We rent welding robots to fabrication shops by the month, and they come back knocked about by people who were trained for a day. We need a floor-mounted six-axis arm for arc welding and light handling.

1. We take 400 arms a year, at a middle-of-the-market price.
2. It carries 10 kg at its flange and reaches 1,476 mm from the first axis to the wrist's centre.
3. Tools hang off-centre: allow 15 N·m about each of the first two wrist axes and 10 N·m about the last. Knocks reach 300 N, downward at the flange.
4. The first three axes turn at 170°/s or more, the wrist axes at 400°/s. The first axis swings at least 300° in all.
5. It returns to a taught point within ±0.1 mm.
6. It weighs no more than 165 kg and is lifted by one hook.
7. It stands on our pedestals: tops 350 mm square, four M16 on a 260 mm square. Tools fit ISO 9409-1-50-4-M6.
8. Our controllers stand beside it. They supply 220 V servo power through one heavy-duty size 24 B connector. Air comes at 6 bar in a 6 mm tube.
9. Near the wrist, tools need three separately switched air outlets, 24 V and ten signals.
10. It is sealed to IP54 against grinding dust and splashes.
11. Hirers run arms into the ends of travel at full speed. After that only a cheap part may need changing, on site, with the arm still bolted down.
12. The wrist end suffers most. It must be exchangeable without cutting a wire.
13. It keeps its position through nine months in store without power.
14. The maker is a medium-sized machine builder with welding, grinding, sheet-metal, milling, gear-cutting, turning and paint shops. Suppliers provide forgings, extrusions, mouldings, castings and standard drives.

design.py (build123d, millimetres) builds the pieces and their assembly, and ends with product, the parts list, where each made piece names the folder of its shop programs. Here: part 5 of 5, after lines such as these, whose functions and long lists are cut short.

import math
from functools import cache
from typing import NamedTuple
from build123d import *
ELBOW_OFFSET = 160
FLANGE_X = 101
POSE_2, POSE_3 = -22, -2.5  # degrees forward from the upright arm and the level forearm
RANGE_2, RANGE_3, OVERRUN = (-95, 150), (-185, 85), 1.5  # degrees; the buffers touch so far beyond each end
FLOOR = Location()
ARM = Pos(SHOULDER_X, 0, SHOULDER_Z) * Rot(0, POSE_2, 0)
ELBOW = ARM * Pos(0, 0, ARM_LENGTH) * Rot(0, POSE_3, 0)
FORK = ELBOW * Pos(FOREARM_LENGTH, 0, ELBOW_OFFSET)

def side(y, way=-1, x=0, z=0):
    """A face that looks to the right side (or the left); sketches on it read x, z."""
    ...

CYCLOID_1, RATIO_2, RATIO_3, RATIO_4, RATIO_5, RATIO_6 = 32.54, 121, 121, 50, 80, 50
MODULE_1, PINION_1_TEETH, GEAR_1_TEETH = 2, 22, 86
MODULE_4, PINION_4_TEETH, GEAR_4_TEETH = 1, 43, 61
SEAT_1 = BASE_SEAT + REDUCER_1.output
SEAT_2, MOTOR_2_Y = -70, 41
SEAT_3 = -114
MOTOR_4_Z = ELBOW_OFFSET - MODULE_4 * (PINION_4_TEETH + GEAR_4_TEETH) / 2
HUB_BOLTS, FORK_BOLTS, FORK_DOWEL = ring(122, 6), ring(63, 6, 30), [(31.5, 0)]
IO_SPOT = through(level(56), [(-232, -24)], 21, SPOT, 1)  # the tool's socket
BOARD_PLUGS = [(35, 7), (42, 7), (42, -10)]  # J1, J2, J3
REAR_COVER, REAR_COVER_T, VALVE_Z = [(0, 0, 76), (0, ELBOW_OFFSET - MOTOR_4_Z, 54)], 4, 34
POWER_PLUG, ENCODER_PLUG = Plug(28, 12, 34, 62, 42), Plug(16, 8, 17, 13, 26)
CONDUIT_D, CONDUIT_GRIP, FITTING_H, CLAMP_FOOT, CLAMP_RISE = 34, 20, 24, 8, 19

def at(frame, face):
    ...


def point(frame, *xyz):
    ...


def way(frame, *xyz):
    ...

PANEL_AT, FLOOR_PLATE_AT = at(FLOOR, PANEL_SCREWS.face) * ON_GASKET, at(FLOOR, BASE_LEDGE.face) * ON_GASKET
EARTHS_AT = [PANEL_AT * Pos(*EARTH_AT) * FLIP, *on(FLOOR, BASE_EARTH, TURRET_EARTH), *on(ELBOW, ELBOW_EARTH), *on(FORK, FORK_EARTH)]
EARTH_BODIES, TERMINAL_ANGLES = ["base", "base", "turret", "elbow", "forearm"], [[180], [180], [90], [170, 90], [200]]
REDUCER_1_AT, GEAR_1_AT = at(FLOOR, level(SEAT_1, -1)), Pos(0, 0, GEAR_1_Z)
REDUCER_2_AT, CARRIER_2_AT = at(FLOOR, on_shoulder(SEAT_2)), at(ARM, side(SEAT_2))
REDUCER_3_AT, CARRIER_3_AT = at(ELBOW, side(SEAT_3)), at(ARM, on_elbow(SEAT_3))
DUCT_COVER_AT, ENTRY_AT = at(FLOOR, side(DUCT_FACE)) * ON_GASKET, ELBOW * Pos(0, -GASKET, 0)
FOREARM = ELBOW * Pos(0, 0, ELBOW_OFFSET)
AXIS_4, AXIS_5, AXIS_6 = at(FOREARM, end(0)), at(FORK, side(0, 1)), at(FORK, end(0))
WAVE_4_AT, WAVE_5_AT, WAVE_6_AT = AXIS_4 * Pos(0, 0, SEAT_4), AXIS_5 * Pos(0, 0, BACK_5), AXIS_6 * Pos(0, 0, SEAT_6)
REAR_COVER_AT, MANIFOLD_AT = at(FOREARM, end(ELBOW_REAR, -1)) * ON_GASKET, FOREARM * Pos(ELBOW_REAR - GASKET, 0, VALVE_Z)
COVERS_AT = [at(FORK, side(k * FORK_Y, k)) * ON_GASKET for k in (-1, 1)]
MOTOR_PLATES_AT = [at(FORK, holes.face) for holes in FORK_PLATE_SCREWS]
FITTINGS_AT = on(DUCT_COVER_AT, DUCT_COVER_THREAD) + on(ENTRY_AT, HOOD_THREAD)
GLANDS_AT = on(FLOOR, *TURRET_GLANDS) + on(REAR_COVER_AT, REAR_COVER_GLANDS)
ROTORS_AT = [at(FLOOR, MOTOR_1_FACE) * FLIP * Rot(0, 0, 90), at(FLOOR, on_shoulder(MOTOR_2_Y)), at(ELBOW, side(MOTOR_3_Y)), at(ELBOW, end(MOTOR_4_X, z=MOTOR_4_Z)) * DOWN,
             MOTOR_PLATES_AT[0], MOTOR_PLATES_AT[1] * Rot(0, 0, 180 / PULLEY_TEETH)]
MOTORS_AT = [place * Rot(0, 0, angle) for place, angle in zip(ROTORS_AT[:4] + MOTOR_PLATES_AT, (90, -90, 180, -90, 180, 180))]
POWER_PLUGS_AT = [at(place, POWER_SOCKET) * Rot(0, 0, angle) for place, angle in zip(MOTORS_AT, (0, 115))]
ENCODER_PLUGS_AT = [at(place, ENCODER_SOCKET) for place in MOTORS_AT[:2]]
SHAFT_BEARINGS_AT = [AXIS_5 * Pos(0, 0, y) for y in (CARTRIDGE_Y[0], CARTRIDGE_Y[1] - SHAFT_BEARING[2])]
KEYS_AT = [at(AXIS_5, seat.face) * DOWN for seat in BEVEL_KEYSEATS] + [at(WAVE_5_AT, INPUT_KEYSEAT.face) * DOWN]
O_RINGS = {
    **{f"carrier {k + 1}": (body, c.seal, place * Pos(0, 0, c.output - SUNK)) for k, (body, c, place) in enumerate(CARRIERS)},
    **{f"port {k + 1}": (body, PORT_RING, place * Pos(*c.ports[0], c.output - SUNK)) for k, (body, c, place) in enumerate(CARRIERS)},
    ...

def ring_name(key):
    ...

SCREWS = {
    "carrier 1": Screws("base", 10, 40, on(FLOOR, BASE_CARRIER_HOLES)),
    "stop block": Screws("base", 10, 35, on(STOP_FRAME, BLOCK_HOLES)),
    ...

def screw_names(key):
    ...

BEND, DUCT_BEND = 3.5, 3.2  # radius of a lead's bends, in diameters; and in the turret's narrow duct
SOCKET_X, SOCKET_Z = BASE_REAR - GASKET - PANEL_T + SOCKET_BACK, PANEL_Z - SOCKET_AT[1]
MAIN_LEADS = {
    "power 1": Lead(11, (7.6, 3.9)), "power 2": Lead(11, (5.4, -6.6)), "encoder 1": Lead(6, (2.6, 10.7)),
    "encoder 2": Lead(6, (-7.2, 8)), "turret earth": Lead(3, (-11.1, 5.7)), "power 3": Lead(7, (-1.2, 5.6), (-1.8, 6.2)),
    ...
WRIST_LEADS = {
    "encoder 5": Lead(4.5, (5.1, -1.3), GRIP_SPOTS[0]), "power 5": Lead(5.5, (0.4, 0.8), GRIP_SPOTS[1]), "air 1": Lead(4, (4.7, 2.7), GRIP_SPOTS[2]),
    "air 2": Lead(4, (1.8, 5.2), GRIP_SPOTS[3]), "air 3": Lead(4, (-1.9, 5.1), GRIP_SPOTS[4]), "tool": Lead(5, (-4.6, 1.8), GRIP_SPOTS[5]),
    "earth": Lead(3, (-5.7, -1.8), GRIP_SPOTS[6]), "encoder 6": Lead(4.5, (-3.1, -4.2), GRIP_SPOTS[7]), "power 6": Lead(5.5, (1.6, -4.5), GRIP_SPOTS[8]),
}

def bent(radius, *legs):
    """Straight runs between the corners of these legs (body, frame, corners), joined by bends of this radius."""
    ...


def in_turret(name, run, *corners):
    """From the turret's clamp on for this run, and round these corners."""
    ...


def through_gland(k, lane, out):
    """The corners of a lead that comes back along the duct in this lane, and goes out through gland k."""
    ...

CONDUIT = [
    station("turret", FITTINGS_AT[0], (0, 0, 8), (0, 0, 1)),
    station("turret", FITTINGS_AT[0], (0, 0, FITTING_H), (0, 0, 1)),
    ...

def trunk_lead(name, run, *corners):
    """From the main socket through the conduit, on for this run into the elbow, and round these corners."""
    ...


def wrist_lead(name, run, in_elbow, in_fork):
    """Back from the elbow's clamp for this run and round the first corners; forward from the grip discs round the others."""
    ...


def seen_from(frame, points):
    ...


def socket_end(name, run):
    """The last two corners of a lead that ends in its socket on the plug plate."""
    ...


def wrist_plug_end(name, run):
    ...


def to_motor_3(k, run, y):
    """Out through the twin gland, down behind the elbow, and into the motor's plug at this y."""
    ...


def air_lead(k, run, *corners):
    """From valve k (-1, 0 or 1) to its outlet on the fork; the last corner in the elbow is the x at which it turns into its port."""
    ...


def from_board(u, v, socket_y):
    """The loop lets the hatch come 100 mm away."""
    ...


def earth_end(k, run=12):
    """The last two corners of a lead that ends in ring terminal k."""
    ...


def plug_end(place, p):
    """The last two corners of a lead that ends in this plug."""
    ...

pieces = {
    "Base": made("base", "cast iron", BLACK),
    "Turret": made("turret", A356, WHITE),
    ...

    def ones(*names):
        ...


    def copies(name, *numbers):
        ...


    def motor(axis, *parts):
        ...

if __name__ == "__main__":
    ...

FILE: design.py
    lead_sockets, lead_plugs = (copies(f"Power lead {half}", 1, 2) + copies(f"Encoder lead {half}", 1, 2) + ones(f"Tool lead {half}") for half in ("socket", "plug"))
    bodies = {
        "base": ones("Base", "Base cable sleeve", "Base sleeve liner", "Stop block", "Stop post", "Stop buffer", "Dowel", "Floor plate", "Floor gasket", "Connector panel", "Panel gasket",
            "Battery hatch", "Hatch gasket", "Main socket", "Air inlet", "Earth nut", "Harness clamp", "Battery board", "Reducer 1 carrier") + copies("Standoff", 1, 2, 3, 4),
        "turret": ones("Turret", "Reducer 1 case", "Centre gear bearing outer", "Base sleeve seal", "Stop dog", "Duct cover", "Duct gasket",
            "Conduit fitting", "Conduit grip", "Reducer 2 case") + motor(1) + motor(2) + copies("Harness clamp", 2)
        + copies("Gland M25", 1, 2) + copies("Gland M16", 1, 2) + copies("Power plug", 1, 2) + copies("Encoder plug", 1, 2),
        "arm": ones("Upper arm", "Arm buffer", "Reducer 2 carrier", "Reducer 3 carrier") + copies("Arm plate", 1, 2) + copies("Conduit clamp", 1, 2)
        + copies("Dowel", 2, 3),
        "elbow": ones("Elbow housing", "Elbow buffer", "Reducer 3 case", "Cable entry box", "Entry gasket", "Elbow cover", "Elbow gasket", "Valve manifold", "Exhaust silencer",
            "Reducer 4 housing", "Forearm sleeve seal", "Plug plate", "Clip post nut", "Wrist harness clamp", "Twin gland") + motor(3) + motor(4) + lead_sockets + lead_plugs
        + copies("Conduit fitting", 2) + copies("Conduit grip", 2) + copies("Clip post", 1, 2, 3) + copies("Solenoid valve", 1, 2, 3),
        "forearm": ones("Forearm tube", "Fork", "Forearm hub", "Forearm cable sleeve", "Forearm sleeve liner", "Hub dowel", "Reducer 4 output", "Reducer 5 housing",
            "Input plate", "Input bearing outer", "Wrist bearing outer", "Wrist dowel", "Tool socket", "Bearing retainer", "Short belt", "Long belt")
        + motor(5) + motor(6) + copies("Side cover", 1, 2) + copies("Cover gasket", 1, 2) + copies("Cable grip disc", 1, 2) + copies("Motor plate", 1,
            2) + copies("Air outlet", 1, 2, 3) + copies("Wrist dowel", 4),
        "wrist": ones("Wrist body", "Reducer 5 output", "Bevel cartridge", "Wrist bearing inner", "Reducer 6 housing",
            "Reducer 6 bearing", "Bevel shaft seal") + copies("Shaft bearing outer", 1, 2) + copies("Input bearing outer", 2) + copies("Wrist dowel", 2),
        "flange": ones("Tool flange", "Reducer 6 output") + copies("Wrist dowel", 3),
        "gear 1": ones("Centre gear", "Reducer 1 input", "Centre gear bearing inner"),
        "rotor 1": motor(1, "rotor") + ones("Turret pinion"),
        "rotor 2": motor(2, "rotor") + ones("Reducer 2 input"),
        "rotor 3": motor(3, "rotor") + ones("Reducer 3 input"),
        "gear 4": ones("Forearm gear", "Reducer 4 input"),
        "rotor 4": motor(4, "rotor") + ones("Forearm pinion"),
        "input 5": ["Reducer 5 input-1", "Input shaft-1", "Parallel key-3", "Pulley-2"] + copies("Input bearing inner", 1, 2),
        "rotor 5": motor(5, "rotor") + ["Pulley-1"],
        "input 6": ["Reducer 6 input-1", "Mitre gear-2"],
        "bevel shaft": ["Bevel shaft-1", "Mitre gear-1", "Pulley-4"] + copies("Shaft bearing inner", 1, 2) + copies("Parallel key", 1, 2),
        "rotor 6": motor(6, "rotor") + ["Pulley-3"],
    }
    terminals = [copies("Earth terminal", *numbers) for numbers in ([1], [2], [3], [4, 5], [6])]
    for k, body in enumerate(EARTH_BODIES):
        bodies[body] += copies("Earth lock washer", k + 1) + terminals[k]
    for key, (body, _, _) in O_RINGS.items():
        bodies[body].append(ring_name(key))
    for key, group in SCREWS.items():
        bodies[group.body] += screw_names(key)

    def hinge(name, fixed, moving, place, travel=None):
        return {"name": name, "type": "hinge", "on": fixed, "moves": moving, "at": point(place, 0, 0, 0), "axis": way(place, 0, 0, 1),
            **({"range": travel} if travel else {})}

    def put(names, place, sign, travel):
        """These copies come in along the z axis of that place."""
        return {"put": names, "from": way(place, 0, 0, sign), "travel": travel}

    def fasten(key, travel=0):
        return put(screw_names(key), SCREWS[key].places[0], 1, travel or SCREWS[key].length + 20)

    def unit(name, first, *steps):
        return {"group": name, "steps": [{"put": first}, *steps]}

    def earth(k, travel):
        return [put([name], EARTHS_AT[k], 1, travel) for name in terminals[k] + copies("Earth lock washer", k + 1)]

    def seal(key, travel=10):
        return put([ring_name(key)], O_RINGS[key][2], 1, travel)

    def stretch(key):
        """This O-ring is stretched over its pilot into the groove."""
        return {"put": [ring_name(key)], "in_place": "opened"}

    def cover(name, gasket, place, travel):
        return put([gasket], place, 1, travel), put([name], place, 1, travel)

    def whole_motor(axis):
        return motor(axis) + motor(axis, "rotor")

    def wrist_drive(k):
        axis, place, pulley_name = 5 + k, MOTOR_PLATES_AT[k], f"Pulley-{2 * k + 1}"
        return [unit(f"drive {axis}", whole_motor(axis), put([f"Motor plate-{k + 1}"], place, 1, 30), fasten(f"motor {axis}", 110), put([pulley_name], place, 1, 30),
            fasten(f"pulley {2 * k + 1}")),
                put([f"@drive {axis}"], place, 1, 130), fasten(f"plate {axis}"), put([f"Pulley-{2 * k + 2}"], place, 1, 30), fasten(f"pulley {2 * k + 2}", 60),
                {"put": [("Short belt-1", "Long belt-1")[k]], "in_place": "wound"}]

    # The harness comes in two finished parts. The main one hangs on the main socket; its plugs, and the wired inserts of the large motors' plugs, pass the base's liner,
    # the glands' holes and the conduit one after another. The wrist's part is laid with the forearm and plugged to it in the elbow. Tubes push in, earth leads are screwed on.
    order = [
        unit("sleeve 1", ["Base cable sleeve-1"], put(["Base sleeve liner-1"], FLOOR, 1, 170)),
        {"put": ["Base-1"]}, put(["@sleeve 1"], FLOOR, 1, 50), put(["Dowel-1"], FLOOR, 1, 30), fasten("drain 1", 40),
        unit("reducer 1", ones("Reducer 1 case", "Reducer 1 carrier", "Reducer 1 input"), put(["Centre gear-1"], FLOOR, 1, 30), fasten("centre gear", 50),
            put(ones("Centre gear bearing outer", "Centre gear bearing inner"), FLOOR, 1, 20), seal("carrier 1"), seal("port 1"), stretch("case 1")),
        unit("turret", ["Turret-1"], put(["Base sleeve seal-1"], FLOOR, -1, 130), put(["@reducer 1"], FLOOR, -1, 120), fasten("case 1"), put(["Stop dog-1"], FLOOR, -1, 40),
            fasten("dog")),
        put(["@turret"], FLOOR, 1, 160), fasten("carrier 1", 230),
        unit("stop", ["Stop block-1"], put(["Stop post-1"], FLOOR, 1, 80), put(["Stop buffer-1"], FLOOR, 1, 50)),
        {"put": ["@stop"], "path": [[0, 0, -62], [0, -20, 0], [-140, 0, 0]]}, fasten("stop block", 190),
        # the main harness goes in by the rear window, up through the liner and out of the turret's open duct; then the base is shut
        unit("panel", ["Connector panel-1"], put(["Main socket-1"], PANEL_AT, 1, 30), fasten("socket", 50), put(["Air inlet-1"], PANEL_AT, 1, 50), fasten("earth", 50),
            *earth(0, 30), put(["Earth nut-1"], PANEL_AT, -1, 30)),
        put(["Harness clamp-1"], FLOOR, -1, 100), fasten("base clip", 290), *earth(1, 190), fasten("base earth", 190),
        *cover("@panel", "Panel gasket-1", PANEL_AT, 60), fasten("panel"), *cover("Floor plate-1", "Floor gasket-1", FLOOR_PLATE_AT, 20), fasten("floor plate"),
        unit("drive 1", whole_motor(1), seal("motor 1", 70), put(["Turret pinion-1"], FLOOR, -1, 70), fasten("pinion 1", 90)),
        unit("drive 2", whole_motor(2), seal("motor 2", 70), put(["Reducer 2 input-1"], MOTORS_AT[1], 1, 70), fasten("input 2", 90)),
        put(["@drive 1"], FLOOR, 1, 280), fasten("motor 1", 200),
        unit("reducer 2", ones("Reducer 2 case", "Reducer 2 carrier"), stretch("case 2"), seal("carrier 2"), seal("port 2")), put(["@reducer 2"], REDUCER_2_AT, 1, 100),
        fasten("case 2", 80),
        put(["@drive 2"], MOTORS_AT[1], -1, 320), fasten("motor 2", 200),
        fasten("skirt"), fasten("grease 1", 60), fasten("grease 2", 250), *earth(2, 190), fasten("turret earth", 190),
        {"put": ["Harness clamp-2"], "path": [[0, -3, 0], [-90, 0, -18], [0, -200, 0]]}, fasten("turret clip", 190),
        put(copies("Gland M25", 1, 2) + copies("Gland M16", 1, 2), GLANDS_AT[0], 1, 150),
        *[put([f"{name} plug-{k + 1}"], places[k], 1, 30) for name, places in (("Power", POWER_PLUGS_AT), ("Encoder", ENCODER_PLUGS_AT)) for k in (0, 1)],
        unit("arm", ["Upper arm-1"], put(copies("Dowel", 2, 3), CARRIER_2_AT, -1, 80), put(["Arm buffer-1"], CARRIER_2_AT, -1, 40), fasten("arm buffer")),
        put(["@arm"], CARRIER_2_AT, 1, 100), fasten("carrier 2", 120), fasten("arm front"),
        unit("drive 3", whole_motor(3), seal("motor 3", 50), put(["Reducer 3 input-1"], MOTORS_AT[2], 1, 50), fasten("input 3", 60)),
        unit("reducer 3", ones("Reducer 3 case", "Reducer 3 carrier"), stretch("case 3"), seal("carrier 3"), seal("port 3")),
        unit("reducer 4", ones("Reducer 4 housing", "Reducer 4 output", "Reducer 4 input"), stretch("case 4"), seal("output 4"), put(["Forearm gear-1"], AXIS_4, -1, 20),
            fasten("gear 4", 50)),
        unit("drive 4", whole_motor(4), seal("motor 4", 30), put(["Forearm pinion-1"], AXIS_4, 1, 30), fasten("pinion 4", 50)),
        unit("hub", ["Forearm hub-1"], put(["Hub dowel-1"], AXIS_4, -1, 40), put(["Wrist dowel-4"], AXIS_4, 1, 20), put(["Forearm cable sleeve-1"], AXIS_4, 1, 140),
            put(["Forearm sleeve liner-1"], AXIS_4, -1, 140)),
        unit("elbow cover", ["Elbow cover-1"], put(["Valve manifold-1"] + copies("Solenoid valve", 1, 2, 3), AXIS_4, 1, 20), fasten("manifold"),
            put(["Exhaust silencer-1"], AXIS_4, -1, 20)),
        unit("elbow", ["Elbow housing-1"], put(["@reducer 3"], REDUCER_3_AT, 1, 60), fasten("case 3", 60), fasten("grease 3"), put(["@drive 3"], MOTORS_AT[2], -1, 240),
            fasten("motor 3", 200), put(["Forearm sleeve seal-1"], AXIS_4, 1, 100), put(["@reducer 4"], AXIS_4, 1, 90), fasten("case 4"),
            put(["@drive 4"], AXIS_4, -1, 220), fasten("motor 4", 220), fasten("grease 4", 80), put(["@hub"], AXIS_4, 1, 130), fasten("hub"),
            put(copies("Clip post", 1, 2), AXIS_4, -1, 140), put(["Elbow buffer-1"], REDUCER_3_AT, 1, 70), fasten("elbow buffer", 40)),
        put(["@elbow"], CARRIER_3_AT, -1, 130), fasten("carrier 3", 110), fasten("carrier 3 small", 110), fasten("arm grease", 110),
        # the pulley side's bearing is pressed onto the bare shaft, and by its outer ring into the cartridge; the gear side's goes in last, under a sleeve that bears on both rings
        unit("bevel shaft", ["Bevel shaft-1"], put(copies("Shaft bearing outer", 2) + copies("Shaft bearing inner", 2), AXIS_5, -1, 50)),
        unit("cartridge", ["Bevel cartridge-1"], put(["Bevel shaft seal-1"], AXIS_5, -1, 25), put(["@bevel shaft"], AXIS_5, 1, 60),
            put(ones("Shaft bearing outer", "Shaft bearing inner"), AXIS_5, -1, 30),
            put(copies("Parallel key", 1, 2), KEYS_AT[0], 1, 30), put(["Mitre gear-1"], AXIS_5, -1, 30), fasten("mitre 1", 40)),
        unit("input plate", ["Input plate-1"], put(ones("Input bearing outer", "Input bearing inner"), AXIS_5, 1, 20)),
        unit("reducer 5", ones("Reducer 5 housing", "Reducer 5 output", "Reducer 5 input"), put(["Input shaft-1"], AXIS_5, -1, 50), fasten("cam 5"),
            put(["@input plate"], AXIS_5, -1, 30), fasten("case 5"), put(copies("Input bearing outer", 2) + copies("Input bearing inner", 2), AXIS_5, 1, 20),
            put(["Parallel key-3"], KEYS_AT[2], 1, 50), stretch("case 5"), seal("output 5")),
        unit("reducer 6", ones("Reducer 6 housing", "Reducer 6 bearing", "Reducer 6 output", "Reducer 6 input"), stretch("case 6"), put(["Mitre gear-2"], AXIS_6, -1, 30),
            fasten("mitre 2", 60)),
        unit("wrist", ["Wrist body-1"], put(["Wrist dowel-2"], AXIS_5, -1, 30)),
        unit("flange", ["Tool flange-1"], put(["Wrist dowel-3"], AXIS_6, -1, 20)),
        # the wrist's leads go into the fork with their grip discs, and the tube slides over them; each wrist motor is plugged before it goes in
        unit("forearm", ["Fork-1"], *[put([name], AXIS_4, -1, 20) for name in copies("Cable grip disc", 1, 2) + ones("Wrist dowel", "Forearm tube")],
            fasten("fork", 210), put(["@wrist"], AXIS_6, 1, 120), put(["@reducer 5"], AXIS_5, -1, 50), fasten("input plate"), fasten("output 5", 100),
            put(["@reducer 6"], AXIS_6, 1, 70), fasten("case 6", 50), put(["@cartridge"], AXIS_5, 1, 70),
            put(ones("Wrist bearing outer", "Wrist bearing inner"), AXIS_5, 1, 40), put(["Bearing retainer-1"], AXIS_5, 1, 30), fasten("retainer"), fasten("cartridge"),
            fasten("grease 6"), fasten("vent 6"), put(["@flange"], AXIS_6, 1, 20), fasten("tool flange"), *earth(4, 40), fasten("forearm earth", 40), *wrist_drive(0),
            *wrist_drive(1), put(copies("Air outlet", 1, 2, 3) + ["Tool socket-1"], FORK, 1, 20)),
        put(["@forearm"], AXIS_4, 1, 90),
        *[{"put": [name], "path": [[40 * v for v in way(AXIS_4, 0, 0, 1)], [80 * v for v in way(AXIS_4, *spot, 0)]]}
            for name, spot in zip(screw_names("tube"), HUB_BOLTS)],
        *[step for k in (0, 1) for step in (*cover(f"Side cover-{k + 1}", f"Cover gasket-{k + 1}", COVERS_AT[k], 40), fasten(f"cover {5 + k}"))],
        # the trunk is threaded through duct cover, conduit, upper arm and entry box; both harnesses come out of the elbow's rear, where they are plugged together
        *cover("Duct cover-1", "Duct gasket-1", DUCT_COVER_AT, 20), fasten("duct cover", 120), put(ones("Conduit fitting", "Conduit grip"), DUCT_COVER_AT, 1, 120),
        *earth(3, 180), fasten("elbow earth", 180),
        unit("plug plate", ["Plug plate-1"], put(["Clip post-3"], AXIS_4, -1, 20), put(["Clip post nut-1"], AXIS_4, 1, 20), put(lead_sockets, AXIS_4, 1, 20),
            put(lead_plugs, AXIS_4, -1, 20)),
        {"put": ["@plug plate"], "path": [[run * v for v in way(FOREARM, *toward)] for run, toward in ((16, (-1, 0, 0)), (13, (0, 1, 0)), (9, (0, 0, 1)), (90, (-1, 0, 0)))]},
        fasten("plug plate", 100), put(["Wrist harness clamp-1"], AXIS_4, -1, 50), fasten("elbow clip", 60),
        *cover("@elbow cover", "Elbow gasket-1", REAR_COVER_AT, 140), fasten("elbow cover", 80), put(["Twin gland-1"], AXIS_4, -1, 20),
        *cover("Cable entry box-1", "Entry gasket-1", REDUCER_3_AT, 70), fasten("entry box", 70), put(["Conduit fitting-2", "Conduit grip-2"], FITTINGS_AT[1], 1, 60),
        put(copies("Arm plate", 1, 2), CARRIER_2_AT, 1, 20), fasten("arm plates"), put(copies("Conduit clamp", 1, 2), CARRIER_2_AT, 1, 80), fasten("clamps", 80),
        unit("hatch", ["Battery hatch-1"], put(copies("Standoff", 1, 2, 3, 4), PANEL_AT, -1, 30), put(["Battery board-1"], PANEL_AT, -1, 30), fasten("board")),
        *cover("@hatch", "Hatch gasket-1", PANEL_AT, 60), fasten("hatch", 50),
    ]

    def cable(d, finish, stations):
        return {"d": d, "finish": finish, "through": [[body, [round(v, 2) for v in p], [round(v, 4) for v in toward]] for body, p, toward in stations]}

    def main(name, finish, route, *corners):
        return cable(MAIN_LEADS[name].d, finish, route(name, *corners))

    def wrist(name, finish, *corners):
        return cable(WRIST_LEADS[name].d, finish, wrist_lead(name, *corners))

    # Electrics. The controller stands in a cabinet of its own (200 to 240 V, 18 A); all rails come in at the main socket.
    #   Motor power: three phases of 220 V and earth from each axis's drive, which trips on overload. Axes 1 and 2: 12 A rated, limited to 29 A, on 2.5 mm2 and 40 A contacts;
    #     axis 3: 5 A, 15 A peak, on 0.75 mm2; axis 4: 2.8 A, 8.5 A peak, on 0.5 mm2; axes 5 and 6: 1.6 A, 5 A peak, on 0.3 mm2; these four on 16 A contacts.
    #   Brakes: 24 V, 3 A in all, from each drive's brake output, as a pair in the motor's power lead; six 16 A contacts and two for their return.
    #     They close without current.
    #   Encoders: 5 V, 0.2 A each, and a serial pair to each drive's feedback input, in the screened encoder lead.
    #   Encoder backup: 3.6 V, 0.1 mA each, from the battery board (J1: axes 1 to 3, J2: axes 4 to 6) to a pair in each encoder lead; J3 goes to a monitor input.
    #   Valves: 24 V, 15 mA each, from three digital outputs through the valve lead to the manifold.
    #   Tool signals: 24 V, 1 A, six inputs and four outputs of the controller, through a lead of twelve cores to the socket on the fork.
    #   The 42 signal contacts: 24 for the encoders, 12 for the tool, 4 for the valves, 2 for the battery monitor.
    #   Plugs in the elbow, 5 A a pole: power of axes 5 and 6 (three phases, earth, brake pair), their encoders (5 V, serial and battery pairs, screen) and the tool's twelve.
    #   Stop buttons: on the controller and its pendant; they open the drives' contactor, which also drops the brakes. The arm has no fan.
    # Air: 6 bar from the inlet to the manifold, from each valve to its outlet, and back out through the silencer. The tubes are drawn as cables
    POWER, SIGNAL, EARTH, AIR = "black rubber", "black rubber", "green rubber", "blue plastic"
    cables = [
        cable(CONDUIT_D, "black plastic", CONDUIT),  # corrugated conduit
        main("power 1", POWER, in_turret, 12, *through_gland(0, -10, 108), plug_end(POWER_PLUGS_AT[0], POWER_PLUG)[1]),
        main("encoder 1", SIGNAL, in_turret, 6, *through_gland(2, 13, 140), plug_end(ENCODER_PLUGS_AT[0], ENCODER_PLUG)[1]),
        main("power 2", POWER, in_turret, 9, *through_gland(1, -16, 92), (-138, 184, 300), (10, 184, 290), *plug_end(POWER_PLUGS_AT[1], POWER_PLUG)),
        main("encoder 2", SIGNAL, in_turret, 11, (-95, 10, 349), *through_gland(3, 6, 92), (-124, 168, 310), (82, 168, 320), (82, 78, 328), (172, 78, 346),
            *plug_end(ENCODER_PLUGS_AT[1], ENCODER_PLUG)),
        main("power 3", POWER, trunk_lead, 26, (75, -48, 10), (33, 10, -10), *to_motor_3(0, 17, 65)),
        main("encoder 3", SIGNAL, trunk_lead, 22, (78, -50, 21), (50, 8, 34), *to_motor_3(1, 16, 97)),
        main("power 4", POWER, trunk_lead, 13, (82, -62, -14), (37, -45, -42), (7, -33, MOTOR_4_Z - ELBOW_OFFSET)),
        main("encoder 4", SIGNAL, trunk_lead, 9, (83, -71, -12), (42, -58, -39), (6, -45, -51), (-16, -34, MOTOR_4_Z - ELBOW_OFFSET)),
        main("valves", SIGNAL, trunk_lead, 11, (68, -64, 17), (45, -50, 27), (-1, -36, VALVE_Z), (-1, -22, VALVE_Z)),
        main("air", AIR, trunk_lead, 16, (59, -52, 24), (19, -27, VALVE_Z), (19, -14, VALVE_Z)),
        # the wrist's leads: up to their sockets in the elbow, and on from their plugs
        main("power 5", POWER, trunk_lead, 20, (81, -61, 13), *socket_end("power 5", 5)),
        main("encoder 5", SIGNAL, trunk_lead, 7, (96, -80, 0), *socket_end("encoder 5", 3)),

        main("power 6", POWER, trunk_lead, 18, (88, -62, -7), *socket_end("power 6", 5)),
        main("encoder 6", SIGNAL, trunk_lead, 12, (90, -64, 2), *socket_end("encoder 6", 3)),
        main("tool", SIGNAL, trunk_lead, 9, (96, -90, 5), *socket_end("tool", 13)),
        wrist("power 5", POWER, 14, wrist_plug_end("power 5", 20), [(-258, 4, 39), (-222, 10, 31), (-197.5, 19, 8)]),
        wrist("encoder 5", SIGNAL, 16, wrist_plug_end("encoder 5", 18), [(-259, 18, 37), (-225, 29, 31), (-206, 37, 15), (-197.5, 42, 8)]),
        wrist("tool", SIGNAL, 8, wrist_plug_end("tool", 10), [(-306, -15, 8), (-277, -23, 33), (*IO_SPOT.spots[0], 31.5), (*IO_SPOT.spots[0], 50)]),
        # Motor 6's leads lie in loops under it, 200 and 150 mm from the grip discs. It takes 110 mm to reach the motor when it is drawn right out, so it is plugged outside.
        wrist("power 6", POWER, 9, wrist_plug_end("power 6", 30), [(-234, 6, -41), (-226, -35, -40), (-257, -34, -33), (-280.5, -19, -35), (-280.5, -19, -6)]),
        wrist("encoder 6", SIGNAL, 4, wrist_plug_end("encoder 6", 30), [(-267, 4, -37), (-250, -14, -46), (-268, -33, -37), (-280, -36, -22), (-280.5, -42, -6)]),
        # air from each valve to its outlet
        cable(4, AIR, air_lead(-1, 10, (11, -49, 32), (53, -28, 45), 39)),
        cable(4, AIR, air_lead(0, 10, (7, -49, 36), (50, -20, 50), 41)),
        cable(4, AIR, air_lead(1, 11, (-1, -45, 14), (46, -18, 30), 44)),
        *[cable(4, SIGNAL, from_board(*plug, 26 + 8 * k)) for k, plug in enumerate(BOARD_PLUGS)],  # battery board
        # earth: from the socket to the panel, the base, the turret and the elbow, and from there to the fork
        cable(3, EARTH, bent(BEND * 3, ("base", FLOOR, (SOCKET_X, 50, SOCKET_Z - 12), (-130, 50, SOCKET_Z - 12), *earth_end(0, 20)))),
        cable(3, EARTH, bent(BEND * 3, ("base", FLOOR, (SOCKET_X, -48, SOCKET_Z), (-65, -48, 128), (-65, -78, 138), (-118, -78, 138), *earth_end(1, 42)))),
        main("turret earth", EARTH, in_turret, 13, (-92, 16, 363), *earth_end(2, 3)),
        main("earth", EARTH, trunk_lead, 21, (67, -51, 27), *seen_from(FOREARM, earth_end(3, 3))),
        wrist("earth", EARTH, 20, [(7, -53, 15), (64, -23, 34), *seen_from(FOREARM, earth_end(4, 3))], [(-298, -21, -1), (-283, -60, 22), *seen_from(FORK, earth_end(5, 3))]),
    ]
    product = {
        "name": "HIWIN RA610-1476 six-axis robot arm",
        "yearly": 400,
        "pieces": pieces,
        "bodies": bodies,
        # the outer ring of the centre gear's bearing is not joined: it slides in the turret, and its balls hold it
        "joins": [[f"{a}-1", f"{b}-1", "press"] for a, b in (
            ("Base sleeve seal", "Turret"), ("Stop post", "Stop block"), ("Stop buffer", "Stop post"), ("Centre gear bearing inner", "Centre gear"),
            ("Base cable sleeve", "Base"), ("Base sleeve liner", "Base cable sleeve"), ("Forearm sleeve liner", "Forearm cable sleeve"),
            ("Forearm sleeve seal", "Elbow housing"), ("Forearm cable sleeve", "Forearm hub"), ("Hub dowel", "Forearm hub"),
            ("Wrist bearing inner", "Bevel cartridge"), ("Bevel shaft seal", "Bevel cartridge"), ("Input bearing outer", "Input plate"))]
        + [[f"{name}-{k}", f"{seat}-1", "press"] for name, seat in (("Shaft bearing outer", "Bevel cartridge"), ("Shaft bearing inner", "Bevel shaft"),
            ("Input bearing inner", "Input shaft"), ("Cable grip disc", "Fork")) for k in (1, 2)]
        + [[f"{name}-{k + 1}", seat, "press"] for name, seats in (("Dowel", ones("Base", "Upper arm", "Upper arm")), ("Wrist dowel", ones("Fork", "Wrist body", "Tool flange", "Forearm hub")))
            for k, seat in enumerate(seats)]
        + [[socket, "Plug plate-1", "snap"] for socket in lead_sockets] + [[plug, socket, "snap"] for plug, socket in zip(lead_plugs, lead_sockets)],
        "joints": [
            hinge("axis 1", "base", "turret", Pos(0, 0, SEAT_1), [-170, 170]),
            hinge("axis 2", "turret", "arm", at(ARM, side(SEAT_2, 1)), [angle - POSE_2 for angle in RANGE_2]),
            hinge("axis 3", "arm", "elbow", at(ELBOW, side(SEAT_3, 1)), [angle - POSE_3 for angle in RANGE_3]),
            hinge("axis 4", "elbow", "forearm", WAVE_4_AT, [-165, 165]),  # the other 30 degrees are for a fixed stop
            hinge("axis 5", "forearm", "wrist", AXIS_5, [-135, 135]),
            hinge("axis 6", "wrist", "flange", WAVE_6_AT, [-360, 360]),
            hinge("gear 1", "turret", "gear 1", GEAR_1_AT),
            hinge("gear 4", "elbow", "gear 4", WAVE_4_AT),
            hinge("input 5", "forearm", "input 5", WAVE_5_AT),
            hinge("input 6", "wrist", "input 6", WAVE_6_AT),
            hinge("bevel shaft", "wrist", "bevel shaft", SHAFT_BEARINGS_AT[0]),
            *[hinge(f"rotor {k + 1}", fixed, f"rotor {k + 1}", ROTORS_AT[k]) for k, fixed in enumerate(("turret", "turret", "elbow", "elbow", "forearm", "forearm"))],
        ],
        "couples": [
            {"follows": "gear 1", "drive": "axis 1", "ratio": -CYCLOID_1, "between": ones("Reducer 1 input", "Reducer 1 carrier"), "unit": True},
            {"follows": "rotor 1", "drive": "gear 1", "ratio": GEAR_1_TEETH / PINION_1_TEETH, "between": ones("Turret pinion", "Centre gear")},
            {"follows": "rotor 2", "drive": "axis 2", "ratio": -RATIO_2, "between": ones("Reducer 2 input", "Reducer 2 carrier"), "unit": True},
            {"follows": "rotor 3", "drive": "axis 3", "ratio": RATIO_3, "between": ones("Reducer 3 input", "Reducer 3 carrier"), "unit": True},
            {"follows": "gear 4", "drive": "axis 4", "ratio": -RATIO_4, "between": ones("Reducer 4 input", "Reducer 4 output"), "unit": True},
            {"follows": "rotor 4", "drive": "gear 4", "ratio": -GEAR_4_TEETH / PINION_4_TEETH, "between": ones("Forearm pinion", "Forearm gear")},
            {"follows": "input 5", "drive": "axis 5", "ratio": -RATIO_5, "between": ones("Reducer 5 input", "Reducer 5 output"), "unit": True},
            {"follows": "rotor 5", "drive": "input 5", "between": ["Pulley-1", "Pulley-2"], "belt": "Short belt-1"},
            {"follows": "input 6", "drive": "axis 6", "ratio": -RATIO_6, "between": ones("Reducer 6 input", "Reducer 6 output"), "unit": True},
            {"follows": "bevel shaft", "drive": "input 6", "ratio": -1, "between": ["Mitre gear-1", "Mitre gear-2"]},
            {"follows": "rotor 6", "drive": "bevel shaft", "between": ["Pulley-3", "Pulley-4"], "belt": "Long belt-1"},
        ],
        # rated and peak: the lower of what the motor gives through its gearing and what the reducer bears
        "drives": [{"joint": f"axis {k + 1}", "by": motor(k + 1, "stator", "rotor"), "rated": rated, "peak": peak, "speed": speed, "brake": True,
            **({"with": "axis 5"} if k == 5 else {})}
                   for k, (rated, peak, speed) in enumerate([(490, 1200, 192), (600, 1500, 206), (230, 610, 219), (36, 170, 450), (24, 51, 450), (16, 34, 720)])],
        "tools": [{"on": "Tool flange-1", "at": point(FORK, FLANGE_X, 0, 0), "payload_kg": 10}],
        "cables": cables,
        "order": order,
        "show": [
            {"move": {"axis 1": -50, "axis 2": 40, "axis 3": 10, "axis 5": 60}, "seconds": 1.3},
            {"move": {"axis 1": -45, "axis 2": 62, "axis 3": 0, "axis 5": 52, "axis 6": -90}, "seconds": 0.8},
            {"move": {"axis 1": 20, "axis 2": 62, "axis 4": 25, "axis 6": 90}, "seconds": 1.8, "steady": True},
            {"move": {"axis 1": 40, "axis 2": 30, "axis 3": -15, "axis 4": 110, "axis 5": -80, "axis 6": 280}, "seconds": 1.2},
            {"move": {f"axis {k}": 0 for k in range(1, 7)}, "seconds": 1.2},
        ],
        "stands": False,
        "mounted": ["Base-1"],
        "spec": {"grams": 147000, "volts": 220, "ip": 54, "mates": [["Tool flange-1", "PCD 50"], ["Base-1", "holes 260"]],
                 "loads": [{"on": "Tool flange-1", "newtons": 300, "way": [0, 0, -1], "at": point(FORK, FLANGE_X, 0, 0)}]},  # the payload at three times its weight
    }
